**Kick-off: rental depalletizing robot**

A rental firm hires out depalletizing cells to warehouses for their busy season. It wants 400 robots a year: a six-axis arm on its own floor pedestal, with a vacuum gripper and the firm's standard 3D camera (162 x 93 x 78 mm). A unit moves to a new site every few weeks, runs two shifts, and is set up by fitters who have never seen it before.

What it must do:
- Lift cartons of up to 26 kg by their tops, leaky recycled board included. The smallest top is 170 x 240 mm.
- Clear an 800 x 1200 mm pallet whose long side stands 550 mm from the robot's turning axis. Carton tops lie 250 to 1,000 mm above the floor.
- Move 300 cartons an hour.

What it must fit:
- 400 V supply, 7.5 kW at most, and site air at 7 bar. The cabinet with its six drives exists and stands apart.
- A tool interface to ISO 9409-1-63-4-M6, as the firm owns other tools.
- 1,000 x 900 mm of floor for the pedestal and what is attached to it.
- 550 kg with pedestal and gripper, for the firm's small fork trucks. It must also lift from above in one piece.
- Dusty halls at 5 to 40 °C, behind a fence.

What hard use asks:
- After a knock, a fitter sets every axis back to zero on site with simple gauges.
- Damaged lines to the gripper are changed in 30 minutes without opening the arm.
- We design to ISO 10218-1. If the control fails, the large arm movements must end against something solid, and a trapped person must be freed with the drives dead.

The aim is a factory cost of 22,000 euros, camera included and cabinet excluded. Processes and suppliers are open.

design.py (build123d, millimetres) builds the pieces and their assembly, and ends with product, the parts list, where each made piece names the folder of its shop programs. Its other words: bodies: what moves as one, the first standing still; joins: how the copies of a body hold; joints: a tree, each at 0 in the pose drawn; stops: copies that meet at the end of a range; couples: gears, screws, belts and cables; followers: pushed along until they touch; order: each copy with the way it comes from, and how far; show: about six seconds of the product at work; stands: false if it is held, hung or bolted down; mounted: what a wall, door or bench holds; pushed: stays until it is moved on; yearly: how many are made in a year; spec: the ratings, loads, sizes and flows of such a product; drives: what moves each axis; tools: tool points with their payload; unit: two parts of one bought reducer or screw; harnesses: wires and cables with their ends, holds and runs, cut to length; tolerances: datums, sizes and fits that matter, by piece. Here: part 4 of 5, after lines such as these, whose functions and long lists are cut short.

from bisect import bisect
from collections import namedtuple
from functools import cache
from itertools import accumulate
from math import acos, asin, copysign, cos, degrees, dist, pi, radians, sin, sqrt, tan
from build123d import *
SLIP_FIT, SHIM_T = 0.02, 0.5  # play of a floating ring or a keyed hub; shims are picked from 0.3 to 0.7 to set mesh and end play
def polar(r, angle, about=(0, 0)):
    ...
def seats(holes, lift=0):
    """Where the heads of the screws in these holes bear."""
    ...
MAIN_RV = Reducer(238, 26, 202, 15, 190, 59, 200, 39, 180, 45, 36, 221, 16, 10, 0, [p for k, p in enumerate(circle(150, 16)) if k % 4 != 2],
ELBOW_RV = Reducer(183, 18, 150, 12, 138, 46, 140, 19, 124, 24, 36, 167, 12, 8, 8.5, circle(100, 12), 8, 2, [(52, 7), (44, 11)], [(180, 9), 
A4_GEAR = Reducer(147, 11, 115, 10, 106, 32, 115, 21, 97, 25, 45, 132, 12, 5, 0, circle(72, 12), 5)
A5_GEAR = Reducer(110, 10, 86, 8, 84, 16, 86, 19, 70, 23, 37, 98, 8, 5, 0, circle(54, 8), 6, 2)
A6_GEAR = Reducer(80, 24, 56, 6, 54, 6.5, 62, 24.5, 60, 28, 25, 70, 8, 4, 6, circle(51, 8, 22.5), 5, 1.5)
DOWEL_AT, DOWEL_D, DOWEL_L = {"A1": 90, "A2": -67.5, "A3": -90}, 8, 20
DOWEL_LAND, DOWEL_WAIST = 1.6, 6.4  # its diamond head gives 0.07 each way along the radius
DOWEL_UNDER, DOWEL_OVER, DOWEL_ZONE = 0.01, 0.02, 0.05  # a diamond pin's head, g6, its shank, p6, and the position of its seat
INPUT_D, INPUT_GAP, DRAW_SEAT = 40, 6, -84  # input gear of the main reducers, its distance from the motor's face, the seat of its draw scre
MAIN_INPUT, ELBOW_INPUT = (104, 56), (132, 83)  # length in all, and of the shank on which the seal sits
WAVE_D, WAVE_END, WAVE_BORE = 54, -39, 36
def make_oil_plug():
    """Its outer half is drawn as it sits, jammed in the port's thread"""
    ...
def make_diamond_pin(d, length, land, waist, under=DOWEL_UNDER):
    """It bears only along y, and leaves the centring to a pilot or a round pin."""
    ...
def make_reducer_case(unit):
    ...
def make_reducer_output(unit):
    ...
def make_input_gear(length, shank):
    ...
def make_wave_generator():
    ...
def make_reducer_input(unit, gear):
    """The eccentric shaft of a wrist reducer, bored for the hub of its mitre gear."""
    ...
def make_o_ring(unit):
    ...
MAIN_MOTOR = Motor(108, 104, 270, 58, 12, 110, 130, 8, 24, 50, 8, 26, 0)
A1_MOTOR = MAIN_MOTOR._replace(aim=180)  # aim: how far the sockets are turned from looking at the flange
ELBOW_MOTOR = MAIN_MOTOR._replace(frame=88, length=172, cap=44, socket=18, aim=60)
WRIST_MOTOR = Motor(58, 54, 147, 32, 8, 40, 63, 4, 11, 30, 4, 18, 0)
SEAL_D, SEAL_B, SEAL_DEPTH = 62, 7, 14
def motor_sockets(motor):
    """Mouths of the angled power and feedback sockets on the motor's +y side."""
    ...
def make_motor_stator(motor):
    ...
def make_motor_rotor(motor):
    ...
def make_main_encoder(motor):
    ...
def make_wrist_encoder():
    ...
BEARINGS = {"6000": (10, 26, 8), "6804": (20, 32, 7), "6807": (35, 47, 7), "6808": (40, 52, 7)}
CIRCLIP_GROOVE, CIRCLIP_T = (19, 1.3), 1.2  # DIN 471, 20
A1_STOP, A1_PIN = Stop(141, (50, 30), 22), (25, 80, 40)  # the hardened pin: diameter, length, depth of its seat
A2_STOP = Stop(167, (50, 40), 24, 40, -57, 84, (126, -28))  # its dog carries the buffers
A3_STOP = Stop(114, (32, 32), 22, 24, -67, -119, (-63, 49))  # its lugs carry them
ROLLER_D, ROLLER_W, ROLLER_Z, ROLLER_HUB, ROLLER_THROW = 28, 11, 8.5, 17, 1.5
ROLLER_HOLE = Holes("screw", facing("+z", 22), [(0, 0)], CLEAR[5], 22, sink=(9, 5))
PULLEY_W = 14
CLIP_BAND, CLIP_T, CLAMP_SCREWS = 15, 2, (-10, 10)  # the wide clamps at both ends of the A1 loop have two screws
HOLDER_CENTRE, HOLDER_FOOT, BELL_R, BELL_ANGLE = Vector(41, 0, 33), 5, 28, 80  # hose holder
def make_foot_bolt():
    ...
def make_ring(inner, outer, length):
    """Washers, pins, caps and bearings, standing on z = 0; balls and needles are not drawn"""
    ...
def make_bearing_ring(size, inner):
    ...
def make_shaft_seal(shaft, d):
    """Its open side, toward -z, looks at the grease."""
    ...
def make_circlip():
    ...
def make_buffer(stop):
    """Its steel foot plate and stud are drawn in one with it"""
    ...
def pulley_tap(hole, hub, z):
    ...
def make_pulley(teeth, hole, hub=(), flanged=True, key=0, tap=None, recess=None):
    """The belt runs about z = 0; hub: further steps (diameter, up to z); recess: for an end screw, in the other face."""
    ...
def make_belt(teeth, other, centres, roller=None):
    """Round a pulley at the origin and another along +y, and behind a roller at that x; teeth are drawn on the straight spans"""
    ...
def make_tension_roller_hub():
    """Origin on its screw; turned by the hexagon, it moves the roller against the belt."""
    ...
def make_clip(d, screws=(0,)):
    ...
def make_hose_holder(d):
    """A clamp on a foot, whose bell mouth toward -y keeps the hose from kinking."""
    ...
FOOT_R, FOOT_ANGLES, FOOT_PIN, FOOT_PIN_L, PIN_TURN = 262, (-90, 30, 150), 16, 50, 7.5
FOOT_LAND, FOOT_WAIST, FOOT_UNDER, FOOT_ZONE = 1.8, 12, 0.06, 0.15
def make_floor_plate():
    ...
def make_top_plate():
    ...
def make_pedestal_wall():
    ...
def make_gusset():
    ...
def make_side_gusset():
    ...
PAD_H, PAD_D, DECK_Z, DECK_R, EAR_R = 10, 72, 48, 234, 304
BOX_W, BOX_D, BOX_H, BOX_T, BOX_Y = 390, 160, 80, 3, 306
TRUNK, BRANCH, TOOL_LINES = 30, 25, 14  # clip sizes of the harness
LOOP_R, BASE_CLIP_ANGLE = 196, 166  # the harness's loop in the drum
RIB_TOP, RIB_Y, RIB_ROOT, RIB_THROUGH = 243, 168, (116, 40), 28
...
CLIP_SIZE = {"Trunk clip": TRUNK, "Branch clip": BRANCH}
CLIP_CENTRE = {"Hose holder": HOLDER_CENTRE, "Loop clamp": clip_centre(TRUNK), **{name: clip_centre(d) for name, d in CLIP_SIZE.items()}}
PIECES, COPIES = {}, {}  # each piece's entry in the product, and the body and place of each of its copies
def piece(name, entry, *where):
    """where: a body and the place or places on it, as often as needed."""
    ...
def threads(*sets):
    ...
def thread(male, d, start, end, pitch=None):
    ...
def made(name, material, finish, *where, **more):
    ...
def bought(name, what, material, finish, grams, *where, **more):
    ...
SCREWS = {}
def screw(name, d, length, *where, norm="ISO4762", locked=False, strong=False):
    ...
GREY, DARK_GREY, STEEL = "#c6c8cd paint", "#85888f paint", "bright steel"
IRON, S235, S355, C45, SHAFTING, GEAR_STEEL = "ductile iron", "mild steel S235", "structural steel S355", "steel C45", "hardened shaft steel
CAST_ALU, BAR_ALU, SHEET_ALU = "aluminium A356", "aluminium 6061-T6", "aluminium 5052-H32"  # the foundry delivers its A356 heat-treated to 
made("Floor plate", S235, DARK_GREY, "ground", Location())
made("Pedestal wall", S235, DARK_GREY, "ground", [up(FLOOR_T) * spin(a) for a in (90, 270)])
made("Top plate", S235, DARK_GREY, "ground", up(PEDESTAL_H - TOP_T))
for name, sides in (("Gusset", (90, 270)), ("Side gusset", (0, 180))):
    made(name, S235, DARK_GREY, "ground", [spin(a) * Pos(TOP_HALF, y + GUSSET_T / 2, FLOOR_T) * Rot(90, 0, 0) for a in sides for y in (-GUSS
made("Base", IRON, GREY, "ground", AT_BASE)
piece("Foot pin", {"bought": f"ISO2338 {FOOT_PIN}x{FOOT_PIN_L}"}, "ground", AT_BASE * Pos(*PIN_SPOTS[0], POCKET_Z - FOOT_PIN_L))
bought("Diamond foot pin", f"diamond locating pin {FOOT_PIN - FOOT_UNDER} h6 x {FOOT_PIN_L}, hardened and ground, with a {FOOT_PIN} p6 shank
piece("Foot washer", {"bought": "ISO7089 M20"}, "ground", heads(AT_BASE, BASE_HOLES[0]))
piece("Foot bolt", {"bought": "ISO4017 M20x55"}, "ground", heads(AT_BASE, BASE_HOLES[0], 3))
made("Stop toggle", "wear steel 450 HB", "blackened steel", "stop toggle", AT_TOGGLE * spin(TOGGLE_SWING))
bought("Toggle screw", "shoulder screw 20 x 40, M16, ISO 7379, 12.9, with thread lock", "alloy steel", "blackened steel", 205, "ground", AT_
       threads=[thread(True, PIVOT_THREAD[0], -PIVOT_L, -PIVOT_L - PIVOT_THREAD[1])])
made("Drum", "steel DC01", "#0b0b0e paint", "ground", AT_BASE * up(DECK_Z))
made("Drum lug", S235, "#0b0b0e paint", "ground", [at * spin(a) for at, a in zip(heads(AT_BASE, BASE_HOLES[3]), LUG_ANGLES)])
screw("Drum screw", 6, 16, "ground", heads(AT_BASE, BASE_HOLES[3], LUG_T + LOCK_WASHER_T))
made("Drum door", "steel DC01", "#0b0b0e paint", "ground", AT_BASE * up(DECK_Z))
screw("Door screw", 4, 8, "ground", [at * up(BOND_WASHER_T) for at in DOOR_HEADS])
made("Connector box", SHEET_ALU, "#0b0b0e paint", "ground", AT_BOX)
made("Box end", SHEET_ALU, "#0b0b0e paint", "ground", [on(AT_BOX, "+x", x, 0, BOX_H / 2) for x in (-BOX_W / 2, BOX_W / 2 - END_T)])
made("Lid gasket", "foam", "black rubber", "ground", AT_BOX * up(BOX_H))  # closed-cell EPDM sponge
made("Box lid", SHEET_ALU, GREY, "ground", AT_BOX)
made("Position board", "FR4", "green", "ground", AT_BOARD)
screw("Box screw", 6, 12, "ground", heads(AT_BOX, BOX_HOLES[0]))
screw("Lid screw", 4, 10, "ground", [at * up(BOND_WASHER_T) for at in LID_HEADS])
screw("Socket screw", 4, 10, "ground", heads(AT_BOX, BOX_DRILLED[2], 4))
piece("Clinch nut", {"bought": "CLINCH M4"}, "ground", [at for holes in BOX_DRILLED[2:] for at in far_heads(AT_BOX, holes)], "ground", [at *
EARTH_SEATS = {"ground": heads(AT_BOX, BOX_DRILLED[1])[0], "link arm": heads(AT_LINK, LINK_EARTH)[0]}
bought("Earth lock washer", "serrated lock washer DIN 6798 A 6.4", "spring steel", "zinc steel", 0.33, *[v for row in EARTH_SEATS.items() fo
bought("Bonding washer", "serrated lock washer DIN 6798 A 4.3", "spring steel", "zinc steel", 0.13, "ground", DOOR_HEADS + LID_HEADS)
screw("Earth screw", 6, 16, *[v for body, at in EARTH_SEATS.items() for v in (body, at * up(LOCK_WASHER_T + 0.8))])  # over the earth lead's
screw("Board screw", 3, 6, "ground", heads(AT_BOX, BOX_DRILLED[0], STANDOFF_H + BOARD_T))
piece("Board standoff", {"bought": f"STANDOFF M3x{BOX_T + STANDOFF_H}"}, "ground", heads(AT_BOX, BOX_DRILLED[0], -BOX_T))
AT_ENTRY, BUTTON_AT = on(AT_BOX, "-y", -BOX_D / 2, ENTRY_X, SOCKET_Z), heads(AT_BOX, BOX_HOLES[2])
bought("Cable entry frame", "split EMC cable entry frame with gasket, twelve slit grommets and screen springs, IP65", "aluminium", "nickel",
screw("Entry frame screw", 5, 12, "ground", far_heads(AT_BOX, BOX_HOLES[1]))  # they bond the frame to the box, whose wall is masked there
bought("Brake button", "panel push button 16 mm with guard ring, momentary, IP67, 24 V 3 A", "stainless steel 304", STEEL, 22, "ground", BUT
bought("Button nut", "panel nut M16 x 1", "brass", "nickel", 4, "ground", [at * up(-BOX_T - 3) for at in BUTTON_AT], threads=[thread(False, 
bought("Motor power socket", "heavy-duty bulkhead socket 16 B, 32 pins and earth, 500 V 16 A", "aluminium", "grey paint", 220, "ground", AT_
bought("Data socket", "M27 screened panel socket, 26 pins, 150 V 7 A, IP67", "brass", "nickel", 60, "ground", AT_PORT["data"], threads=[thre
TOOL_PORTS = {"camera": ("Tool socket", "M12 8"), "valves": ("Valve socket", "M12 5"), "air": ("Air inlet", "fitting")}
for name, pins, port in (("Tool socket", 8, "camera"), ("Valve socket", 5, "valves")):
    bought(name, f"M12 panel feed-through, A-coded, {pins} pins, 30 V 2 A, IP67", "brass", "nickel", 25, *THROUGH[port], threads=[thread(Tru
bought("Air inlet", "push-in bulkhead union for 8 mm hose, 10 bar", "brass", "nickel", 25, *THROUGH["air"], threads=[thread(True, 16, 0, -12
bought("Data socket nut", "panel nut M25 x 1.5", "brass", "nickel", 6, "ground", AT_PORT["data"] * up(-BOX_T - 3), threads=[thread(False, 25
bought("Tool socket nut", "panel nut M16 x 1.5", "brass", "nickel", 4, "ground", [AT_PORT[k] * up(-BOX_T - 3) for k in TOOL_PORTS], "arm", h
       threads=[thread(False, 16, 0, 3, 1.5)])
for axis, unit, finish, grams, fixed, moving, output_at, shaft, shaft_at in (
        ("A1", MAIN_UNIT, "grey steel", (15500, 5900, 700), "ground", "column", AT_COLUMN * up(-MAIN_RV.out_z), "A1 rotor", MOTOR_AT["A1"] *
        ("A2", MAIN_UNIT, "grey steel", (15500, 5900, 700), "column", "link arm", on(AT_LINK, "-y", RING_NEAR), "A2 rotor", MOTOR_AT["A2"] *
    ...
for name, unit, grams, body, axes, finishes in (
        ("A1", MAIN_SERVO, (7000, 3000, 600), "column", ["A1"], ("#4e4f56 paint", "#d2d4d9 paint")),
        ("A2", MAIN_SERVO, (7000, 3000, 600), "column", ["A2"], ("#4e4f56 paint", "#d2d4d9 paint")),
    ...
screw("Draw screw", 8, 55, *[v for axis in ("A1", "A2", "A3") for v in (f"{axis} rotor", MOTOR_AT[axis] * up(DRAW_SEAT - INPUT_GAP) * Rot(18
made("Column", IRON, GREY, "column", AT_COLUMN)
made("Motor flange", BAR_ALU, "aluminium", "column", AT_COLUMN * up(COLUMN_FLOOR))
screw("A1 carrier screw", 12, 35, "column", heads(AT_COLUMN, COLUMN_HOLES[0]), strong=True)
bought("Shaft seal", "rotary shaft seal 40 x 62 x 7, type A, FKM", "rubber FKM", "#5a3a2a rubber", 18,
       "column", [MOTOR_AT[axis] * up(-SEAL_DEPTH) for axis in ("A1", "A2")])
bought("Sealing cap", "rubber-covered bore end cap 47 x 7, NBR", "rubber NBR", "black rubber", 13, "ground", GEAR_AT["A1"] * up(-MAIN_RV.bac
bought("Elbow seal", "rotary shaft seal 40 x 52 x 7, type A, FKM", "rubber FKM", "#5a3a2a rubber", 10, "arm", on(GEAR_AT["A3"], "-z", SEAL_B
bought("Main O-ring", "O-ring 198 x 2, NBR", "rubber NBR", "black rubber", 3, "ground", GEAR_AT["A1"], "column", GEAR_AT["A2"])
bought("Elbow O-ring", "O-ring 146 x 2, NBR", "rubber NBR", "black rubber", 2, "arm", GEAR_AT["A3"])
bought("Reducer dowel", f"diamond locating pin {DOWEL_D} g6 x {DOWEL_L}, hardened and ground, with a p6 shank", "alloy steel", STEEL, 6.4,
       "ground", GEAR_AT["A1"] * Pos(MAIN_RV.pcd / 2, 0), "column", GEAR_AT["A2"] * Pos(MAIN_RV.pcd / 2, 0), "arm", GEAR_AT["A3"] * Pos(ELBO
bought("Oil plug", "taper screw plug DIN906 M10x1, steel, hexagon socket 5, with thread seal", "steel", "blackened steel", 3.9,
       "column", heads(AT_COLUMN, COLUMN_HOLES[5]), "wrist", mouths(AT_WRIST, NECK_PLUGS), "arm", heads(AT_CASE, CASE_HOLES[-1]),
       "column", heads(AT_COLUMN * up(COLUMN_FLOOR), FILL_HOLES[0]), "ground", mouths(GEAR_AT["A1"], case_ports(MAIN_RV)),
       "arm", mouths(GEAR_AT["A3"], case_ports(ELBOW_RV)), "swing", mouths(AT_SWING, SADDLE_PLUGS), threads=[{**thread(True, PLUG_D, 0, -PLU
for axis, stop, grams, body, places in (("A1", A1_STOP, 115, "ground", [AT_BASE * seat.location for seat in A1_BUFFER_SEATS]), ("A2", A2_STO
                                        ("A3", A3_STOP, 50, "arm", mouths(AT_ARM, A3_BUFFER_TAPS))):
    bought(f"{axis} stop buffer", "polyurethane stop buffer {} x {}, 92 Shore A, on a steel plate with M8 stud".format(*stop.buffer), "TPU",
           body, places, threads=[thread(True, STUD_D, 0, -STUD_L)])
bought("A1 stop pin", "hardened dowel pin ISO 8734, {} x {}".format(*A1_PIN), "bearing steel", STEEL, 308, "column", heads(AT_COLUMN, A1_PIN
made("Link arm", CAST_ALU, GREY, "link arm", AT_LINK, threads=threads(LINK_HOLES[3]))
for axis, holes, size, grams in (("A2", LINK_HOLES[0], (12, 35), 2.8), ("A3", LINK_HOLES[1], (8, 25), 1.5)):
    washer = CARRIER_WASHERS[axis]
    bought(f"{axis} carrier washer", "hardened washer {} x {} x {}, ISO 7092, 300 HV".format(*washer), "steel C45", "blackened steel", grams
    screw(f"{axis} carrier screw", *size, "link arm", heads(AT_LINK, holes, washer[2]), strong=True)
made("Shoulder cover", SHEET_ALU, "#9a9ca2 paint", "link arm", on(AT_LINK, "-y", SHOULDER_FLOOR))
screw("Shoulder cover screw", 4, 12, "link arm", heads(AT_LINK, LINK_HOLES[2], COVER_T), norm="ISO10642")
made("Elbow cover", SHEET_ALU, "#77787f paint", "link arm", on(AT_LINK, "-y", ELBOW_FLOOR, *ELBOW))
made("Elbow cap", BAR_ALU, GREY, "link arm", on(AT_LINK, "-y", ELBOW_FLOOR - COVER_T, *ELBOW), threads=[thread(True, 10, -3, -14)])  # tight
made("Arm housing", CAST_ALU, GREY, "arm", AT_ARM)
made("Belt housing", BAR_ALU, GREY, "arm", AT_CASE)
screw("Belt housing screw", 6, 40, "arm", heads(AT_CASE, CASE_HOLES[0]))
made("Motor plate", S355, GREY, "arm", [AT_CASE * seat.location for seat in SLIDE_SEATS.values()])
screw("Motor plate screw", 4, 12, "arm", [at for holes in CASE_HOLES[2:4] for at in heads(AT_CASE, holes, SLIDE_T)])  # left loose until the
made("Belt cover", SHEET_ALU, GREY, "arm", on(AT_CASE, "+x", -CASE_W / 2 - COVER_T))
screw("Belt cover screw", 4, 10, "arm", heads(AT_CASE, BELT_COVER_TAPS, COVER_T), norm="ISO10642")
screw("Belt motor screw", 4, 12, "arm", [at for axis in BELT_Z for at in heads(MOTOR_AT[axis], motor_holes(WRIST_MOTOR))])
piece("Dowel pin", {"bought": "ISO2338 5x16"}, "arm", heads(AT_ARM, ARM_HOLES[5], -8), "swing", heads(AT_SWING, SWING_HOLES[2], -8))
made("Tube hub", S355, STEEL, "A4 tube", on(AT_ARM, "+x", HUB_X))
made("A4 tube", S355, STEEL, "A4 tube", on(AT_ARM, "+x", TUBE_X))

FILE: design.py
bought("Disc coupling", "single-disc coupling 56 x 44 with clamping hubs, bores 30, 25 N m, 1 degree", "aluminium", "aluminium", 220, "A4 tube", on(AT_ARM, "+x", DISC_X), threads=threads(DISC_TAPS))
screw("Disc coupling screw", 5, 20, "A4 tube", heads(on(AT_ARM, "+x", DISC_X), DISC_HOLES), locked=True, strong=True)
made("Drive flange", S355, STEEL, "A4 tube", GEAR_AT["A4"] * up(WAVE_END))
screw("Drive flange screw", 4, 12, "A4 tube", heads(GEAR_AT["A4"] * up(WAVE_END), DRIVE_FLANGE_HOLES), locked=True)
made("A5 shaft", SHAFTING, STEEL, "A5 shaft", on(AT_ARM, "+x", A5_SHAFT_X))
made("A6 shaft", SHAFTING, STEEL, "A6 rotor", on(AT_ARM, "+x", A6_SHAFT_X))
made("Steady bush", "acetal (POM)", "white plastic", "A6 rotor", [on(AT_ARM, "+x", A5_SHAFT_X + A5_SHAFT_L * k // 3) for k in (1, 2)])
bought("A5 needle bearing", "drawn cup needle bearing HK2016 2RS, 20 x 26 x 16", "bearing steel", STEEL, 18, "A4 tube", on(AT_ARM, "+x", HUB_X + NEEDLES_Z))
bought("A6 needle bearing", "drawn cup needle bearing HK1014 2RS, 10 x 14 x 14", "bearing steel", STEEL, 5, "A5 shaft", [on(AT_ARM, "+x", A5_SHAFT_X + x) for x in CUP_SEATS])
bought("Thrust washer", "dry thrust washer 10 x 18 x 1, PTFE on bronze", "bronze", "bronze", 1.3, "A5 shaft", [on(AT_WRIST, "+x", -BIG_MITRE.back), on(AT_ARM, "-x", A5_SHAFT_X)])
bought("Coupling", "bellows coupling 25 x 30 with clamping hubs, bores 10 and 11, 5 N m", "aluminium", "aluminium", 30, "A6 rotor", AT_CASE * up(COUPLING_Z) * spin(90), threads=threads(CLAMP_TAPS))
screw("Coupling screw", 3, 10, "A6 rotor", heads(COPIES["Coupling"][0][1], CLAMP_HOLES), locked=True)
BEARING_AT = {"6807": [("arm", "A4 tube", on(AT_ARM, "+x", ARM_REAR))],
              "6804": [("wrist", "A5 shaft", AT_A4_FACE * up(z)) for z in (REAR_6804_Z, FRONT_6804_Z)],
              "6000": [(fixed, shaft, at * up(z)) for fixed, shaft, at in zip(("wrist", "swing"), CROSS_BODIES, AT_CROSS) for z in TRUNNION_BEARINGS],
              "6808": [("swing", "wrist", AT_CROSS[0] * up(47))]}
for size, grams in (("6807", 30), ("6804", 18), ("6000", 19), ("6808", 34)):
    what = "deep groove ball bearing {} 2RS, {} x {} x {}".format(size, *BEARINGS[size])
    for k, (ring, share) in enumerate((("outer", 0.7), ("inner", 0.3))):
        bought(f"Bearing {size} {ring} ring", what, "bearing steel", STEEL, round(grams * share, 1), *[v for row in BEARING_AT[size] for v in (row[k], row[2])])
PULLEY_AT = {axis: MOTOR_AT[axis] * up(z - WRIST_SEATS[axis][1]) for axis, z in BELT_Z.items()}
PULLEY_TAP = pulley_tap(WRIST_MOTOR.shaft, 26, 14)
bought("Motor pulley", "timing pulley HTD 5M, 24 teeth, bore 11, keyway", "aluminium", "aluminium", 45, "A4 rotor", PULLEY_AT["A4"], "A5 rotor", PULLEY_AT["A5"], threads=threads(PULLEY_TAP))
screw("Pulley set screw", 4, 6, *[v for axis in BELT_Z for v in (f"{axis} rotor", heads(PULLEY_AT[axis], PULLEY_TAP, -1.5))], norm="ISO4026", locked=True)
AT_A4_PULLEY, AT_A5_PULLEY = [on(AT_ARM, "+x", ARM_REAR - z) for z in BELT_Z.values()]
A4_PULLEY_TAP, A5_PULLEY_TAP = [pulley_tap(hole, 50, 0) for hole in (A4_PULLEY_BORE, A5_SHAFT_D)]
# The A4 and A5 pulleys slide on and off cold, by hand: a key carries the torque, and a set screw takes out its play
bought("A4 pulley", "timing pulley HTD 5M, 32 teeth, flanged, bore 34 H7, keyway", "steel", STEEL, 100, "A4 tube", AT_A4_PULLEY, threads=threads(A4_PULLEY_TAP))
screw("A4 set screw", 4, 5, "A4 tube", heads(AT_A4_PULLEY, A4_PULLEY_TAP, -3), norm="ISO4026", locked=True)  # sunk under the floor of a tooth gap

bought("A5 pulley", "timing pulley HTD 5M, 32 teeth, flanged, bore 20 H7, keyway", "steel", STEEL, 165, "A5 shaft", AT_A5_PULLEY, threads=threads(A5_PULLEY_TAP))
screw("A5 set screw", 4, 12, "A5 shaft", heads(AT_A5_PULLEY, A5_PULLEY_TAP, -3), norm="ISO4026", locked=True)
for name, rim, grams, shaft, at in zip(("Wrist pulley", "Plain wrist pulley"), ("flanged", "no flanges"), (72, 64), CROSS_BODIES, AT_CROSS):
    bought(name, f"timing pulley HTD 5M, 20 teeth, {rim}, bore 9 H7, keyway", "steel", STEEL, grams, shaft, at * up(-WRIST_BELT_Y) * Rot(180, 0, 0))


def on_cross_shafts(*heights):
    return [v for body, at in zip(CROSS_BODIES, AT_CROSS) for v in (body, [at * up(z) for z in heights])]


END_Z = PULLEY_W / 2 - WRIST_BELT_Y - END_RECESS[1]
bought("Pulley key", "parallel key DIN6885 A 3 x 3 x 8", "steel C45", STEEL, 0.5, *on_cross_shafts(CROSS_START),
       "A4 tube", on(AT_ARM, "+x", HUB_X) * Pos(A4_KEY_SEAT.origin - KEY_SEAT.origin), "A5 shaft", on(AT_ARM, "+x", A5_SHAFT_X) * Pos(A5_KEY_SEAT.origin - KEY_SEAT.origin))
bought("End washer", "large washer 3.2 x 12 x 1.5", "steel", "zinc steel", 1.2, *on_cross_shafts(END_Z))
screw("End screw", 3, 10, *on_cross_shafts(END_Z + END_WASHER[2]), locked=True)
bought("Cross shaft shim", "shim ring 10 x 14 x 0.5", "steel", STEEL, 0.3, *on_cross_shafts(SMALL_MITRE.end, TRUNNION_END))
ROLLER, AT_ROLLER = "eccentric belt tension roller 28 x 11 on sealed ball bearings", heads(AT_SWING, SWING_HOLES[4])[0]
bought("Tension roller hub", ROLLER, "steel", STEEL, 30, "swing", AT_ROLLER)
bought("Tension roller", ROLLER, "bearing steel", STEEL, 25, "tension roller", AT_ROLLER * Pos(0, ROLLER_THROW, ROLLER_Z))
screw("Roller screw", 5, 25, "swing", heads(AT_ROLLER, ROLLER_HOLE), locked=True)
bought("Arm belt", "timing belt HTD 5M, 9 wide, 320 long", "rubber CR", "black rubber", 12, "arm", [AT_CASE * up(BELT_Z["A4"]) * spin(180), AT_CASE * up(BELT_Z["A5"])])
bought("Wrist belt", "timing belt HTD 5M, 9 wide, 245 long", "rubber CR", "black rubber", 9, "swing", AT_CROSS[1] * up(-WRIST_BELT_Y))

# Wrist
made("Wrist flange", C45, "grey steel", "wrist", AT_A4_FACE)
made("Bearing sleeve", C45, STEEL, "wrist", AT_A4_FACE)
bought("A5 shaft shim", "shim ring 20 x 24 x 0.5", "steel", STEEL, 0.5, "A5 shaft", AT_A4_FACE * up(SLEEVE_L - SHIM_T))
bought("A5 circlip", "shaft circlip DIN 471 20 x 1.2", "spring steel", "blackened steel", 1.3, "A5 shaft", AT_A4_FACE * up(REAR_6804_Z - CIRCLIP_T), flexible=True)
# Lip seals, O-rings and the sealed needle cups keep the wrist's grease from the belts
bought("Sleeve seal", "rotary shaft seal 20 x 30 x 7, type A, FKM", "rubber FKM", "#5a3a2a rubber", 5, "wrist", on(AT_A4_FACE, "-z", FRONT_6804_Z - 1))
bought("Trunnion seal", "rotary shaft seal 10 x 22 x 7, type A, FKM", "rubber FKM", "#5a3a2a rubber", 4, "wrist", AT_CROSS[0] * up(TRUNNION_SEAL_Z), "swing", AT_CROSS[1] * up(TRUNNION_SEAL_Z))
bought("A5 O-ring", "O-ring 82 x 2, NBR", "rubber NBR", "black rubber", 1, "wrist", GEAR_AT["A5"])
bought("A6 O-ring", "O-ring 53 x 1.5, NBR", "rubber NBR", "black rubber", 0.4, "swing", GEAR_AT["A6"])
screw("A4 output screw", 5, 20, "wrist", heads(AT_A4_FACE, WRIST_FLANGE_HOLES[0]), strong=True)
made("Wrist housing", IRON, GREY, "wrist", AT_WRIST)
screw("Neck screw", 10, 30, "wrist", far_heads(AT_WRIST, NECK_HOLES))
made("A5 mitre gear", GEAR_STEEL, STEEL, "A5 shaft", on(AT_WRIST, "-x", 0), "A5 input", on(AT_WRIST, "+y", 0) * spin(180 / BIG_MITRE.teeth))
made("A6 mitre gear", GEAR_STEEL, STEEL, "A6 rotor", on(AT_WRIST, "-x", 0), "first cross shaft", AT_CROSS[0] * spin(180 / SMALL_MITRE.teeth),
     "second cross shaft", AT_CROSS[1], "A6 input", on(AT_SWING, "-z", CROSS_Z) * spin(180 / SMALL_MITRE.teeth))
made("Trunnion", C45, STEEL, "wrist", AT_CROSS[0], "swing", AT_CROSS[1])
made("Cross shaft", "alloy steel 42CrMo4", STEEL, *on_cross_shafts(CROSS_START))
made("Swing body", IRON, GREY, "swing", AT_SWING)
made("Drive cheek", "aluminium 7075-T6", GREY, "swing", AT_SWING)
screw("A5 output screw", 6, 12, "swing", heads(AT_SWING, CHEEK_HOLES[0]), locked=True, strong=True)
screw("Cheek screw", 8, 40, "swing", heads(AT_SWING, CHEEK_HOLES[1]), locked=True, strong=True)
COVER_AT = [on(AT_SWING, "-y", -CHEEK_OUT), on(AT_SWING, "+y", CHEEK_OUT) * spin(180)]
made("Wrist cover", BAR_ALU, GREY, "swing", COVER_AT)
screw("Wrist cover screw", 4, 12, "swing", [at for cover in COVER_AT for at in heads(cover, WRIST_COVER_HOLES)], norm="ISO10642")

# Tool
made("Tool flange", C45, "blackened steel", "tool", AT_TOOL)
screw("A6 output screw", 5, 12, "tool", heads(AT_TOOL, TOOL_FLANGE_HOLES[0]), strong=True)
piece("Tool pin", {"bought": "ISO2338 6x20"}, "tool", heads(AT_TOOL, TOOL_FLANGE_HOLES[2], -6))
piece("Bracket pin", {"bought": "ISO2338 6x14"}, "tool", heads(AT_TOOL, STEM_HOLES[2], -STEM_T - BRACKET_T))
made("Gripper stem", BAR_ALU, "aluminium", "tool", AT_TOOL)
made("Camera bracket", S355, "white paint", "tool", AT_TOOL * up(-STEM_T))
screw("Tool screw", 6, 25, "tool", heads(AT_TOOL * up(-STEM_T), BRACKET_HOLES[0]))
made("Gripper hood", CAST_ALU, "white paint", "tool", AT_HOOD)
bought("Bonded seal", "bonded seal M5, 5.7 x 10 x 1, nitrile", "steel", "zinc steel", 0.35, "tool", far_heads(AT_HOOD, HOOD_HOLES[0]))
screw("Hood screw", 5, 20, "tool", [at * up(1) for at in far_heads(AT_HOOD, HOOD_HOLES[0])], locked=True, strong=True)
bought("Vacuum ejector", "three-stage vacuum ejector with three cartridges, 6 bar, draws 1080 l/min for 315 l/min of air, -75 kPa, with 24 V valves, pressure switch and silencer",
       "PA6", "black plastic", 340, "tool", AT_EJECTOR)
made("Ejector gasket", "rubber NBR", "black rubber", "tool", AT_EJECTOR * Pos(0, EJECTOR_Y))
screw("Ejector screw", 4, 35, "tool", heads(AT_EJECTOR, EJECTOR_HOLES), locked=True)  # the thread lock also seals them
made("Gripper gasket", "rubber NBR", "black rubber", "tool", AT_HOOD * up(-GASKET_T))  # the screws squeeze both gaskets by a fifth, which is not drawn
made("Suction plate", BAR_ALU, "black anodised aluminium", "tool", AT_TOOL * up(SUCTION_Z))
bought("Flow valve", "screw-in vacuum flow valve M10 x 1 with sieve and sealing ring, sprung, bore 4, shuts above 25 l/min", "aluminium", "aluminium", 7,
       "tool", heads(AT_TOOL * up(SUCTION_Z), VALVE_TAPS), threads=[thread(True, VALVE_D, 0, -VALVE_TAPS.depth, VALVE_PITCH)])
screw("Suction plate screw", 4, 35, "tool", heads(AT_TOOL * up(SUCTION_Z), SUCTION_HOLES), norm="ISO10642", locked=True)
made("Suction foam", "foam", "black rubber", "tool", AT_TOOL * up(FOAM_Z))  # closed-cell EPDM sponge
CAMERA = "3D stereo camera with projector and processor, 162 x 93 x 78, IP67, 24 V 20 W, Ethernet"
bought("Camera", CAMERA, "aluminium", "#3f86d6 paint", 650, "tool", AT_CAMERA)
bought("Camera back", CAMERA, "aluminium", "white paint", 500, "tool", AT_CAMERA, threads=threads(CAMERA_TAPS))
bought("Camera window", CAMERA, "glass", "black plastic", 100, "tool", AT_CAMERA)
screw("Camera screw", 6, 16, "tool", CAMERA_HEADS[1:], locked=True)
screw("Long camera screw", 6, 20, "tool", CAMERA_HEADS[0] * up(HOLDER_FOOT), locked=True)  # also holds a hose holder
bought("Carton", "shipping carton 400 x 195 x 190, empty", "card", "#b9bbc2 paint", 300, "tool", AT_TOOL * Pos(CARTON_X, CARTON_Y, FOAM_Z), prop=True)

# What holds the harness
bought("Loop hanger", "spacer sleeve 6.4 x 14 x 6", "steel", "zinc steel", 6, "column", heads(AT_COLUMN, HANGER_TAP))
bought("Loop clamp", f"cushioned cable clamp for a bundle of {TRUNK} mm, 35 wide, two M6 screws", "steel", "blackened steel", 60, *[v for row in CLIP_AT["Loop clamp"] for v in row])
screw("Deck clamp screw", 6, 12, "ground", heads(AT_BASE, BASE_HOLES[-1], CLIP_T), locked=True)
made("Loop tray", "HDPE", "black plastic", "ground", AT_BASE * up(RIB_TOP))
screw("Tray screw", 4, 12, "ground", heads(AT_BASE * up(RIB_TOP), TRAY_HOLES), norm="ISO10642", locked=True)
made("Socket bracket", S235, GREY, "arm", AT_ARM)
screw("Socket bracket screw", 6, 12, "arm", heads(AT_ARM, PANEL_HOLES[0]), locked=True)
for name, d in CLIP_SIZE.items():
    bought(name, f"cushioned cable clamp for a bundle of {d} mm, one M6 screw", "steel", "blackened steel", 20, *[v for row in CLIP_AT[name] for v in row])
bought("Hose holder", f"split hose clamp with bell mouth for a bundle of {TOOL_LINES} mm, one M6 screw", "aluminium", "aluminium", 53, *[v for row in CLIP_AT["Hose holder"] for v in row])
CLIP_SEATS = [(body, at * up(CLIP_T)) for name in CLIP_SIZE for body, at in CLIP_AT[name]]
screw("Hanger screw", 6, 20, "column", heads(AT_COLUMN, HANGER_TAP, HANGER_H + CLIP_T), locked=True)
screw("Clip screw", 6, 12, *[v for row in CLIP_SEATS for v in row], locked=True)
screw("Holder screw", 6, 16, "arm", heads(AT_ARM, ARM_HOLES[-1], HOLDER_FOOT), locked=True)


def placed(name, shape):
    return [at * shape for _, at in COPIES[name]]


def copies(*names):
    """The copies of these pieces; a name with its number stands for itself."""
    return [copy for name in names for copy in ([f"{name}-{k + 1}" for k in range(len(COPIES[name]))] if name in COPIES else [name])]


def place(copy):
    name, _, number = copy.rpartition("-")
    return COPIES[name][int(number) - 1][1]


def point(frame, x=0, y=0, z=0):
    return [round(v, 4) for v in (frame * Pos(x, y, z)).position]


def toward(frame, x=0, y=0, z=1):
    return [round(v, 8) for v in ((frame * Pos(x, y, z)).position - frame.position).normalized()]


def screws(name):
    make, d, length = SCREWS[name]
    return placed(name, make(d, length))


if __name__ == "__main__":
    assembly = Compound(children=[
        *placed("Floor plate", make_floor_plate()),  # Floor plate
        *placed("Pedestal wall", make_pedestal_wall()),  # Pedestal wall
        *placed("Top plate", make_top_plate()),  # Top plate
        *placed("Gusset", make_gusset()),  # Gusset
        *placed("Side gusset", make_side_gusset()),  # Side gusset
        *placed("Base", make_base()),  # Base
        *placed("Foot pin", make_ring(0, FOOT_PIN, FOOT_PIN_L)),  # Foot pin
        *placed("Diamond foot pin", make_diamond_pin(FOOT_PIN, FOOT_PIN_L, FOOT_LAND, FOOT_WAIST, FOOT_UNDER)),  # Diamond foot pin
        *placed("Foot washer", make_ring(21, 37, 3)),  # Foot washer
        *placed("Foot bolt", make_foot_bolt()),  # Foot bolt
        *placed("Stop toggle", make_stop_toggle()),  # Stop toggle
        *placed("Toggle screw", make_toggle_screw()),  # Toggle screw
        *placed("Drum", make_drum()),  # Drum
        *placed("Drum lug", make_drum_lug()),  # Drum lug
        *screws("Drum screw"),  # Drum screw
        *placed("Drum door", make_drum_door()),  # Drum door
        *screws("Door screw"),  # Door screw
        *placed("Connector box", make_connector_box()),  # Connector box
        *placed("Box end", make_box_end()),  # Box end
        *placed("Lid gasket", make_lid_gasket()),  # Lid gasket
        *placed("Box lid", make_box_lid()),  # Box lid
        *placed("Position board", make_position_board()),  # Position board
        *screws("Box screw"),  # Box screw
        *screws("Lid screw"),  # Lid screw
        *screws("Socket screw"),  # Socket screw
        *placed("Clinch nut", make_clinch_nut()),  # Clinch nut
        *placed("Earth lock washer", make_ring(6.4, 11, LOCK_WASHER_T)),  # Earth lock washer
        *placed("Bonding washer", make_ring(4.3, 8, BOND_WASHER_T)),  # Bonding washer
        *screws("Earth screw"),  # Earth screw
        *screws("Board screw"),  # Board screw
        *placed("Board standoff", make_shaft(Shaft(STANDOFF_D, 3, [(STANDOFF_D, 0), (STANDOFF_D, BOX_T + STANDOFF_H)]))),  # Board standoff
        *placed("Cable entry frame", make_entry_frame()),  # Cable entry frame
        *screws("Entry frame screw"),  # Entry frame screw
        *placed("Brake button", make_brake_button()),  # Brake button
        *placed("Button nut", make_socket_nut(BUTTON_D)),  # Button nut
        *placed("Motor power socket", make_power_socket()),  # Motor power socket
        *placed("Data socket", make_round_socket(25)),  # Data socket
        *placed("Tool socket", make_round_socket(16)),  # Tool socket
        *placed("Valve socket", make_round_socket(16)),  # Valve socket
        *placed("Air inlet", make_round_socket(16)),  # Air inlet
        *placed("Data socket nut", make_socket_nut(25)),  # Data socket nut
        *placed("Tool socket nut", make_socket_nut(16)),  # Tool socket nut
        *placed("A1 reducer case", make_reducer_case(MAIN_RV)),  # A1 reducer case
        *placed("A1 reducer output", make_reducer_output(MAIN_RV)),  # A1 reducer output
        *placed("A1 reducer input", make_input_gear(*MAIN_INPUT)),  # A1 reducer input
        *screws("A1 case screw"),  # A1 case screw
        *placed("A2 reducer case", make_reducer_case(MAIN_RV)),  # A2 reducer case
        *placed("A2 reducer output", make_reducer_output(MAIN_RV)),  # A2 reducer output
        *placed("A2 reducer input", make_input_gear(*MAIN_INPUT)),  # A2 reducer input
        *screws("A2 case screw"),  # A2 case screw
        *placed("A3 reducer case", make_reducer_case(ELBOW_RV)),  # A3 reducer case
        *placed("A3 reducer output", make_reducer_output(ELBOW_RV)),  # A3 reducer output
        *placed("A3 reducer input", make_input_gear(*ELBOW_INPUT)),  # A3 reducer input

        *screws("A3 case screw"),  # A3 case screw
        *placed("A4 reducer case", make_reducer_case(A4_GEAR)),  # A4 reducer case
        *placed("A4 reducer output", make_reducer_output(A4_GEAR)),  # A4 reducer output
        *placed("A4 reducer input", make_wave_generator()),  # A4 reducer input
        *screws("A4 case screw"),  # A4 case screw
        *placed("A5 reducer case", make_reducer_case(A5_GEAR)),  # A5 reducer case
        *placed("A5 reducer output", make_reducer_output(A5_GEAR)),  # A5 reducer output
        *placed("A5 reducer input", make_reducer_input(A5_GEAR, BIG_MITRE)),  # A5 reducer input
        *screws("A5 case screw"),  # A5 case screw
        *placed("A6 reducer case", make_reducer_case(A6_GEAR)),  # A6 reducer case
        *placed("A6 reducer output", make_reducer_output(A6_GEAR)),  # A6 reducer output
        *placed("A6 reducer input", make_reducer_input(A6_GEAR, SMALL_MITRE)),  # A6 reducer input
        *screws("A6 case screw"),  # A6 case screw
        *placed("A1 motor stator", make_motor_stator(A1_MOTOR)),  # A1 motor stator
        *placed("A1 motor rotor", make_motor_rotor(A1_MOTOR)),  # A1 motor rotor
        *placed("A1 motor encoder", make_main_encoder(A1_MOTOR)),  # A1 motor encoder
        *screws("A1 motor screw"),  # A1 motor screw
        *placed("A2 motor stator", make_motor_stator(MAIN_MOTOR)),  # A2 motor stator
        *placed("A2 motor rotor", make_motor_rotor(MAIN_MOTOR)),  # A2 motor rotor
        *placed("A2 motor encoder", make_main_encoder(MAIN_MOTOR)),  # A2 motor encoder
        *screws("A2 motor screw"),  # A2 motor screw
        *placed("A3 motor stator", make_motor_stator(ELBOW_MOTOR)),  # A3 motor stator
        *placed("A3 motor rotor", make_motor_rotor(ELBOW_MOTOR)),  # A3 motor rotor
        *placed("A3 motor encoder", make_main_encoder(ELBOW_MOTOR)),  # A3 motor encoder
        *screws("A3 motor screw"),  # A3 motor screw
        *placed("Wrist motor stator", make_motor_stator(WRIST_MOTOR)),  # Wrist motor stator
        *placed("Wrist motor rotor", make_motor_rotor(WRIST_MOTOR)),  # Wrist motor rotor
        *placed("Wrist motor encoder", make_wrist_encoder()),  # Wrist motor encoder
        *screws("Wrist motor screw"),  # Wrist motor screw
        *screws("Draw screw"),  # Draw screw
        *placed("Column", make_column()),  # Column
        *placed("Motor flange", make_motor_flange()),  # Motor flange
        *screws("A1 carrier screw"),  # A1 carrier screw
        *placed("Shaft seal", make_shaft_seal(INPUT_D, SEAL_D)),  # Shaft seal
        *placed("Sealing cap", make_ring(0, MAIN_RV.throat[0][0], SEAL_B)),  # Sealing cap
        *placed("Elbow seal", make_shaft_seal(INPUT_D, ELBOW_RV.throat[0][0])),  # Elbow seal
        *placed("Main O-ring", make_o_ring(MAIN_RV)),  # Main O-ring
        *placed("Elbow O-ring", make_o_ring(ELBOW_RV)),  # Elbow O-ring
        *placed("Reducer dowel", make_diamond_pin(DOWEL_D, DOWEL_L, DOWEL_LAND, DOWEL_WAIST)),  # Reducer dowel
        *placed("Oil plug", make_oil_plug()),  # Oil plug
        *placed("A1 stop buffer", make_buffer(A1_STOP)),  # A1 stop buffer
        *placed("A2 stop buffer", make_buffer(A2_STOP)),  # A2 stop buffer
        *placed("A3 stop buffer", make_buffer(A3_STOP)),  # A3 stop buffer
        *placed("Link arm", make_link_arm()),  # Link arm
        *placed("A1 stop pin", make_ring(0, *A1_PIN[:2])),  # A1 stop pin
        *placed("A2 carrier washer", make_ring(*CARRIER_WASHERS["A2"])),  # A2 carrier washer
        *screws("A2 carrier screw"),  # A2 carrier screw
        *placed("A3 carrier washer", make_ring(*CARRIER_WASHERS["A3"])),  # A3 carrier washer
        *screws("A3 carrier screw"),  # A3 carrier screw
        *placed("Shoulder cover", make_shoulder_cover()),  # Shoulder cover
        *screws("Shoulder cover screw"),  # Shoulder cover screw
        *placed("Elbow cover", make_elbow_cover()),  # Elbow cover
        *placed("Elbow cap", make_elbow_cap()),  # Elbow cap
        *placed("Arm housing", make_arm_housing()),  # Arm housing
        *placed("Belt housing", make_belt_housing()),  # Belt housing
        *screws("Belt housing screw"),  # Belt housing screw
        *placed("Motor plate", make_motor_plate()),  # Motor plate
        *screws("Motor plate screw"),  # Motor plate screw
        *placed("Belt cover", make_belt_cover()),  # Belt cover
        *screws("Belt cover screw"),  # Belt cover screw
        *screws("Belt motor screw"),  # Belt motor screw
        *placed("Dowel pin", make_ring(0, 5, 16)),  # Dowel pin
        *placed("Tube hub", make_tube_hub()),  # Tube hub
        *placed("A4 tube", make_a4_tube()),  # A4 tube
        *placed("Disc coupling", make_disc_coupling()),  # Disc coupling
        *screws("Disc coupling screw"),  # Disc coupling screw
        *placed("Drive flange", make_drive_flange()),  # Drive flange
        *screws("Drive flange screw"),  # Drive flange screw
        *placed("A5 shaft", make_a5_shaft()),  # A5 shaft
        *placed("A6 shaft", make_a6_shaft()),  # A6 shaft
        *placed("Steady bush", make_steady_bush()),  # Steady bush
        *placed("A5 needle bearing", make_ring(A5_SHAFT_D, *A5_NEEDLES)),  # A5 needle bearing
        *placed("A6 needle bearing", make_ring(A6_SHAFT_D, *A6_NEEDLES)),  # A6 needle bearing
        *placed("Thrust washer", make_ring(A6_SHAFT_D + 0.2, 18, THRUST_T)),  # Thrust washer
        *placed("Coupling", make_coupling()),  # Coupling
        *screws("Coupling screw"),  # Coupling screw
        *placed("Bearing 6807 outer ring", make_bearing_ring("6807", inner=False)),  # Bearing 6807 outer ring
        *placed("Bearing 6807 inner ring", make_bearing_ring("6807", inner=True)),  # Bearing 6807 inner ring
        *placed("Bearing 6804 outer ring", make_bearing_ring("6804", inner=False)),  # Bearing 6804 outer ring
        *placed("Bearing 6804 inner ring", make_bearing_ring("6804", inner=True)),  # Bearing 6804 inner ring
        *placed("Bearing 6000 outer ring", make_bearing_ring("6000", inner=False)),  # Bearing 6000 outer ring
        *placed("Bearing 6000 inner ring", make_bearing_ring("6000", inner=True)),  # Bearing 6000 inner ring
        *placed("Bearing 6808 outer ring", make_bearing_ring("6808", inner=False)),  # Bearing 6808 outer ring
        *placed("Bearing 6808 inner ring", make_bearing_ring("6808", inner=True)),  # Bearing 6808 inner ring
        *placed("Motor pulley", make_pulley(MOTOR_TEETH, WRIST_MOTOR.shaft, [(26, 22)], False, WRIST_MOTOR.key, PULLEY_TAP)),  # Motor pulley
        *screws("Pulley set screw"),  # Pulley set screw
        *placed("A4 pulley", make_pulley(SHAFT_TEETH, A4_PULLEY_BORE, [(38, 8)], key=KEY_W, tap=A4_PULLEY_TAP)),  # A4 pulley
        *screws("A4 set screw"),  # A4 set screw
        *placed("A5 pulley", make_pulley(SHAFT_TEETH, A5_SHAFT_D, key=KEY_W, tap=A5_PULLEY_TAP)),  # A5 pulley
        *screws("A5 set screw"),  # A5 set screw
        *placed("Wrist pulley", make_pulley(WRIST_TEETH, SMALL_MITRE.hole, WRIST_PULLEY_HUB, True, KEY_W, recess=END_RECESS)),  # Wrist pulley
        *placed("Plain wrist pulley", make_pulley(WRIST_TEETH, SMALL_MITRE.hole, WRIST_PULLEY_HUB, False, KEY_W, recess=END_RECESS)),  # Plain wrist pulley
        *placed("Pulley key", make_pulley_key()),  # Pulley key
        *placed("End washer", make_ring(*END_WASHER)),  # End washer
        *screws("End screw"),  # End screw
        *placed("Cross shaft shim", make_ring(A6_SHAFT_D + 0.1, 14, SHIM_T)),  # Cross shaft shim
        *placed("Tension roller hub", make_tension_roller_hub()),  # Tension roller hub
        *placed("Tension roller", make_ring(ROLLER_HUB + 0.1, ROLLER_D, ROLLER_W)),  # Tension roller
        *screws("Roller screw"),  # Roller screw
        *placed("Arm belt", make_belt(SHAFT_TEETH, MOTOR_TEETH, MOTOR_STEP)),  # Arm belt
        *placed("Wrist belt", make_belt(WRIST_TEETH, WRIST_TEETH, -CROSS_Z, ROLLER_AT[0])),  # Wrist belt
        *placed("Wrist flange", make_wrist_flange()),  # Wrist flange
        *placed("Bearing sleeve", make_bearing_sleeve()),  # Bearing sleeve
        *placed("A5 shaft shim", make_ring(A5_SHAFT_D + 0.1, 24, SHIM_T)),  # A5 shaft shim
        *placed("A5 circlip", make_circlip()),  # A5 circlip
        *placed("Sleeve seal", make_shaft_seal(A5_SHAFT_D, SLEEVE_SEAL)),  # Sleeve seal
        *placed("Trunnion seal", make_shaft_seal(A6_SHAFT_D, TRUNNION_SEAL)),  # Trunnion seal
        *placed("A5 O-ring", make_o_ring(A5_GEAR)),  # A5 O-ring
        *placed("A6 O-ring", make_o_ring(A6_GEAR)),  # A6 O-ring
        *screws("A4 output screw"),  # A4 output screw
        *placed("Wrist housing", make_wrist_housing()),  # Wrist housing
        *screws("Neck screw"),  # Neck screw
        *placed("A5 mitre gear", make_a5_mitre_gear()),  # A5 mitre gear
        *placed("A6 mitre gear", make_a6_mitre_gear()),  # A6 mitre gear
        *placed("Trunnion", make_trunnion()),  # Trunnion
        *placed("Cross shaft", make_cross_shaft()),  # Cross shaft
        *placed("Swing body", make_swing_body()),  # Swing body
        *placed("Drive cheek", make_drive_cheek()),  # Drive cheek
        *screws("A5 output screw"),  # A5 output screw
        *screws("Cheek screw"),  # Cheek screw
        *placed("Wrist cover", make_wrist_cover()),  # Wrist cover
        *screws("Wrist cover screw"),  # Wrist cover screw
        *placed("Tool flange", make_tool_flange()),  # Tool flange
        *screws("A6 output screw"),  # A6 output screw
        *placed("Tool pin", make_ring(0, ISO_PIN, 20)),  # Tool pin
        *placed("Bracket pin", make_ring(0, ISO_PIN, STEM_T + BRACKET_T)),  # Bracket pin
        *placed("Gripper stem", make_gripper_stem()),  # Gripper stem
        *placed("Camera bracket", make_camera_bracket()),  # Camera bracket
        *screws("Tool screw"),  # Tool screw
        *placed("Gripper hood", make_gripper_hood()),  # Gripper hood
        *placed("Bonded seal", make_ring(5.7, 10, 1)),  # Bonded seal
        *screws("Hood screw"),  # Hood screw
        *placed("Vacuum ejector", make_ejector()),  # Vacuum ejector
        *placed("Ejector gasket", make_ejector_gasket()),  # Ejector gasket
        *screws("Ejector screw"),  # Ejector screw
        *placed("Gripper gasket", make_gripper_gasket()),  # Gripper gasket
        *placed("Suction plate", make_suction_plate()),  # Suction plate
        *placed("Flow valve", make_flow_valve()),  # Flow valve
        *screws("Suction plate screw"),  # Suction plate screw
        *placed("Suction foam", make_suction_foam()),  # Suction foam
        *placed("Camera", make_camera()),  # Camera
        *placed("Camera back", make_camera_back()),  # Camera back
        *placed("Camera window", make_camera_window()),  # Camera window
        *screws("Camera screw"),  # Camera screw
        *screws("Long camera screw"),  # Long camera screw
        *placed("Carton", make_carton()),  # Carton
        *placed("Loop hanger", make_ring(6.4, 14, HANGER_H)),  # Loop hanger
        *placed("Loop clamp", make_clip(TRUNK, CLAMP_SCREWS)),  # Loop clamp
        *screws("Deck clamp screw"),  # Deck clamp screw
        *placed("Loop tray", make_loop_tray()),  # Loop tray
        *screws("Tray screw"),  # Tray screw
        *placed("Socket bracket", make_socket_bracket()),  # Socket bracket
        *screws("Socket bracket screw"),  # Socket bracket screw
        *placed("Trunk clip", make_clip(TRUNK)),  # Trunk clip
        *placed("Branch clip", make_clip(BRANCH)),  # Branch clip
        *placed("Hose holder", make_hose_holder(TOOL_LINES)),  # Hose holder
        *screws("Hanger screw"),  # Hanger screw
        *screws("Clip screw"),  # Clip screw
        *screws("Holder screw"),  # Holder screw
    ])


# ---------------------------------------------------------------- wiring
# The cabinet is left out. Its six 400 V drives feed the motors through the power socket (A1, A2 8 A, peak 22 A; A3 4.5 A; wrist 1.8 A each).
# Its 24 V rail comes through the data socket to the position board (0.5 A fuse), whose 5 V, 1 A converter and 3.6 V cell feed the six encoders;
# each of these has a twisted pair of its own to its drive. Each brake is opened by its drive (OPEN1 to OPEN6) or by its button on the box, through
# a 1 A fuse and the motor's feedback cable; a 30 V clamp lets it close at once. The buttons are live only while the cabinet's key switch feeds RELEASE.
# Camera (24 V, 20 W, Ethernet), ejector (24 V, 0.2 A) and air (7 bar, 6 at the ejector) have sockets of their own, on the box and on the forearm.
# A stop is of category 1: the drives slow down on their path, then the brakes drop and the torque goes off; the vacuum stays on.
# Each drive limits its motor's current, and trips on overload. The motors' earth cores bond column and arm through the bare motor seats,
# the link arm has an earth wire, and the screens of the motor cables end in the entry frame's springs and the plugs' shells.
POWER = {"A1": (1.5, 8), "A2": (1.5, 8), "A3": (1, 4.5), "A4": (0.5, 1.8), "A5": (0.5, 1.8), "A6": (0.5, 1.8)}  # mm2 and A
COLOURS = ["red", "black", "green", "yellow", "white", "brown", "blue", "grey"]
# Pin, net and amps of the A-coded M12 plugs: Ethernet on the pairs 6/4 and 5/8; the ejector as IEC 60947-5-2 has it
CAMERA_CORES = [(1, "CAMERA_24V", 0.42), (2, "CAMERA_0V", 0.42), (6, "TX+", 0.02), (4, "TX-", 0.02), (5, "RX+", 0.02), (8, "RX-", 0.02), (7, "CAMERA_24V", 0.42), (3, "CAMERA_0V", 0.42)]
VALVE_CORES = [(1, "VALVE_24V", 0.05), (3, "VALVE_0V", 0.2), (2, "SUCK", 0.08), (5, "BLOW", 0.08), (4, "GRIPPED", 0.02)]
HOST_WIRES = [*[("AWG24 green", 0.05)] * 6, *[("AWG22 brown", amps) for amps in BRAKE_AMPS], *[("AWG24 yellow", 0.05)] * 6,
              *[("AWG22 black", 0.8)] * 4, ("AWG20 orange", sum(BRAKE_AMPS)), ("AWG22 red", 0.15)]


def end(copy, by, frame, **more):
    return {"on": copy, "by": by, "at": point(frame), "out": toward(frame), "row": toward(frame, 1, 0, 0), **more}


def held(copy):
    return {"by": copy, "at": point(place(copy), *CLIP_CENTRE[copy[:-2]]), "along": toward(place(copy), 0, 1, 0)}


def led(frame, *points):
    return [point(frame, *p) for p in points]


def motor(axis):
    name, number = ("Wrist", int(axis[1]) - 3) if axis in WRIST_SEATS else (axis, 1)
    return [f"{name} motor {part}-{number}" for part in ("stator", "rotor", "encoder")]


def tool_lines(make, start, stop):
    """Camera cable, valve cable and air hose between two sets of ends."""
    cores = lambda rows: {"cores": [[net, str(pin), str(pin), colour, amps] for (pin, net, amps), colour in zip(rows, COLOURS)]}
    kinds = [(f"8x0.14 screened {make}robot cable, twisted pairs", cores(CAMERA_CORES)), (f"5x0.25 {make}robot cable", cores(VALVE_CORES)), (f"{make}PU air hose", {"d": 8})]
    return [{"kind": f"{kind}, white", "from": start.format(name), "to": stop.format(name), **more} for name, (kind, more) in zip(TOOL_PORTS, kinds)]


BEHIND = {name: at * up(-12) * Rot(180, 0, 0) for name, at in AT_PORT.items()}
ENDS = {"main axes": {"board": "Position board-1", "ref": "J1", "keyed": "by its label and its reach"},
        "wrist axes": {"board": "Position board-1", "ref": "J2", "keyed": "by its label and its reach"},
        **{f"{name} socket": end(f"{socket}-1", plug, BEHIND[name]) for name, (socket, plug) in TOOL_PORTS.items()},
        **{f"{name} outlet": end(f"{socket}-2", plug, on(place(f"{socket}-2"), "-z", -12)) for name, (socket, plug) in TOOL_PORTS.items()},
        "earth": end("Motor power socket-1", "ferrule", BEHIND["power"] * Pos(-39, 14, 0)),
        "link earth": {"on": "Earth screw-2", "by": "ring M6", "at": point(EARTH_SEATS["link arm"], z=LOCK_WASHER_T), "out": toward(AT_LINK, 0, 0, -1), "row": toward(AT_LINK, 0, 1, 0)}}
TOOL_ENDS = {**{f"{name} plug": end(f"{socket}-2", plug, place(f"{socket}-2") * up(5)) for name, (socket, plug) in TOOL_PORTS.items()},
             "camera": end("Camera back-1", "M12 8", AT_CAMERA * CAMERA_SOCKET.location, exit=toward(AT_TOOL, -1, 0, 1)),
             "valves": end("Vacuum ejector-1", "M12 5", AT_EJECTOR * EJECTOR_MOUTHS["signal"].location), "air": end("Vacuum ejector-1", "fitting", AT_EJECTOR * EJECTOR_MOUTHS["air"].location)}
CABLES = tool_lines("", "{} socket", "{} outlet")
for k, (axis, (size, amps)) in enumerate(POWER.items()):
    plugs = ("M23 4", "M23 8") if MOTORS[axis].socket == MAIN_MOTOR.socket else ("M17 4", "M12 8")
    for name, plug, mouth in zip(("power", "feedback"), plugs, motor_sockets(MOTORS[axis])):
        ENDS[f"{axis} {name}"] = end(motor(axis)[0], plug, MOTOR_AT[axis] * mouth.location, keyed="by its insert, its label and its reach")
    ENDS[f"{axis} supply"] = end("Motor power socket-1", "ferrule", BEHIND["power"] * Pos(13 * (k - 2.5), 0, 0) * spin(90), pitch=5)
    phases = zip((f"{axis}_U", f"{axis}_V", f"{axis}_W", "PE"), ("brown", "black", "grey", "green-yellow"), (amps, amps, amps, 0))
    signals = [(net.format(k + 1), pin + 4 * (k % 3), BRAKE_AMPS[k] if "brake" in name else 0.08) for name, (net, pin) in FEEDBACK_PINS.items()]
    CABLES += [{"kind": f"4x{size} screened robot cable 600 V, orange", "from": f"{axis} supply", "to": f"{axis} power",
                "cores": [[net, str(n), str(n), colour, load] for n, (net, colour, load) in enumerate(phases, 1)]},
               {"kind": "8x0.14 screened robot cable, twisted pairs", "from": "wrist axes" if axis in WRIST_SEATS else "main axes", "to": f"{axis} feedback",
                "cores": [[net, str(pin), str(n + 1), COLOURS[n], load] for n, (net, pin, load) in enumerate(signals)]}]
LOOP_LOW, LOOP_HIGH = [held(copy)["at"][2] for copy in copies("Loop clamp")]
A1_LOOP = [1290, *[point(Location(), *polar(LOOP_R, a), z)
                   for z, angles in ((LOOP_LOW, (200, 235, 270, 310)), ((LOOP_LOW + LOOP_HIGH) / 2, (345,)), (LOOP_HIGH, (310, 270, 235, 205))) for a in angles]]
# The free loops at A2 and A3 are as long as the whole ranges need. Across the wrist, hose and cables are heat-set into one retractile coil in a spiral guard,
# which pulls with about 4 N as drawn and sags 25 mm, and so stays above the foam. It is a wearing part, with plugs at both ends
A2_LOOP = [555, *led(AT_COLUMN, (270, 110, 500), (280, 10, 540))]
A3_LOOP = [655, *led(AT_LINK, (-100, -65, 370), (-220, -60, 460), (-150, -62, 545))]
COIL_D, COIL_PITCH, COIL_TURNS, COIL_START = 100, 60, 3, (395, 145, -50)
WRIST_LOOP = [1265, *led(on(AT_ARM, "+x", *COIL_START), *[(*polar(COIL_D / 2, a + 180), COIL_PITCH * a / 360) for a in range(0, 360 * COIL_TURNS + 1, 60)])]
BOX_RUNS = {**dict.fromkeys(ENTRY_LINES, 162), "main axes": 250, "wrist axes": 225, "camera socket": 155, "valves socket": 175, "air socket": 215}  # free lengths in the box
FAN_RUNS = dict(zip(ENTRY_LINES, (106, 105, 110, 115, 101, 100, 105, 110, 100, 99, 105, 110)))  # from each grommet to the trunk

# The clips go on with their links; they and the entry frame are opened again for the harness, the clamps in the drum through its door
HARNESSES = [
    {"name": "Arm harness", "after": "Suction foam-1", "ends": ENDS, "cables": CABLES, "wires": [["PE", "earth.1", "link earth.1", "1.5 mm2 flex green-yellow"]],
     "holds": {**{name: held(copy) for name, copy in zip(("deck", "hanger", "cup", "shoulder", "link", "elbow", "far side"), copies(*CLIP_AT))},
               **{f"{name} grommet": {"by": "Cable entry frame-1", "at": point(AT_ENTRY, *at, ENTRY_T / 2), "along": toward(AT_ENTRY)} for name, (at, _) in ENTRY_LINES.items()},
               "trunk": {"at": point(AT_BASE, -152, 125, DECK_Z + 25), "along": toward(AT_BASE, -4, -8, -1)},
               "column": {"at": point(AT_COLUMN, 50, 160, 200), "along": toward(AT_COLUMN, 1, 0, 2)},
               "belly": {"at": point(AT_ARM, 29, 0, -114), "along": toward(AT_ARM, 0, 1, 0)}},
     "runs": [
         *[[name, BOX_RUNS[name], f"{name} grommet", FAN_RUNS[name], "trunk"] for name in ENTRY_LINES],
         {"via": ["trunk", 88, "deck", *A1_LOOP, "hanger"], "cover": "braid"},
         {"via": ["hanger", 330, *led(AT_COLUMN, (-198, 20, -16), (-178, 84, 35)), "cup", 125, "column", 305, "shoulder", *A2_LOOP,
                  "link", *A3_LOOP, "elbow", 103, "belly", 106, "far side"], "cover": "grey sleeve"},
         ["link", 115, "link earth"],
         *[["column", 325, *led(AT_COLUMN, (x, 130, 395)), f"A1 {name}"] for name, x in (("power", 45), ("feedback", 20))],
         *[["column", length, *led(AT_COLUMN, (150, 110, 340), (x, 80, 392)), f"A2 {name}"] for name, length, x in (("power", 390, 225), ("feedback", 345, 200))],
         *[["far side", 315, *led(AT_ARM, (-135, y, 30)), f"A3 {name}"] for name, y in (("power", 80), ("feedback", 100))],
         *[["far side", length, f"{axis} {name}"] for axis, pair in zip(WRIST_SEATS, ((200, 210), (285, 315), (250, 270))) for name, length in zip(("power", "feedback"), pair)],
         *[["belly", length, f"{name} outlet"] for name, length in zip(TOOL_PORTS, (180, 160, 180))]]},
    {"name": "Tool harness", "after": "Suction foam-1", "ends": TOOL_ENDS, "cables": tool_lines("retractile ", "{} plug", "{}"),
     "holds": {name: held(copy) for name, copy in zip(("forearm", "tool"), copies("Hose holder"))},
     "runs": [
         *[[f"{name} plug", length, "forearm"] for name, length in zip(TOOL_PORTS, (95, 81, 125))],
         {"via": ["forearm", *WRIST_LOOP, "tool"], "cover": "white spiral"},
         ["tool", 245, *led(AT_TOOL, (82, 20, -92), (75, -70, -70)), "camera"], ["tool", 215, *led(AT_TOOL, (92, 85, -95), (95, 110, -66), (72, 60, -60)), "valves"],
         ["tool", 290, *led(AT_TOOL, (84, 95, -95), (65, 118, -66), (38, 75, -62)), "air"]]},
    {"name": "Controller lead", "after": "Board screw-1",
     "ends": {"board": {"board": "Position board-1", "ref": "J3"}, "socket": end("Data socket-1", "lead", BEHIND["data"], pitch=0.8)},
     "runs": [{"via": ["board", 85, "socket"], "cover": "twisted"}],
     "wires": [[net, f"board.{k}", f"socket.{k}", *wire] for k, (net, wire) in enumerate(zip(HOST_PINS, HOST_WIRES), 1)]},
    {"name": "Button leads", "after": "Board screw-1",
     "ends": {"board": {"board": "Position board-1", "ref": "J4"},
              **{axis: end(f"Brake button-{axis[1]}", "lead", on(at, "-z", -BUTTON_DEPTH), pitch=5) for axis, at in zip(POWER, BUTTON_AT)}},
     "holds": {"fan": {"at": point(AT_BOX, 78, 18, 52), "along": toward(AT_BOX, -1, 1, 0)}},
     "runs": [["board", 115, "fan"], *[["fan", 60, axis] for axis in POWER]],
     "wires": [[net, f"board.{k + 1}", f"A{k % 6 + 1}.{k // 6 + 1}", "AWG22 orange", BRAKE_AMPS[k % 6]] for k, net in enumerate(BUTTON_PINS)]},
    {"name": "Earth lead", "after": "Earth screw-1",
     "ends": {"socket": end("Motor power socket-1", "ferrule", BEHIND["power"] * Pos(39, -14, 0)),
              "screw": {"on": "Earth screw-1", "by": "ring M6", "at": point(EARTH_SEATS["ground"], z=LOCK_WASHER_T), "out": [-1, 0, 0], "row": [0, 0, 1]}},
     "runs": [["socket", 120, "screw"]], "wires": [["PE", "socket.1", "screw.1", "2.5 mm2 green-yellow"]]},
]


# ---------------------------------------------------------------- how it holds, moves and goes together
def pin_holes(holes, zone=DOWEL_ZONE):
    return [{"at": point(seat, z=-holes.depth / 2), "size": "H7", "position": zone} for seat in seats(holes)]


def in_line(*bores):
    return [{"at": point(plane.location, d / 2, 0, -depth / 2), "size": "H7", "position": LINE_ZONE} for plane, (d, depth), *_ in bores]


def reducer_seat(seat, features):
    """The reducer's face and pilot are the datums, from which the other features are placed."""
    plane, (d, depth) = seat
    face, pilot = point(plane.location, d / 2 + 2), point(plane.location, d / 2, 0, -depth / 2)
    return {"datums": [face, pilot], "features": [{"at": pilot, "size": "H7"}, *features]}
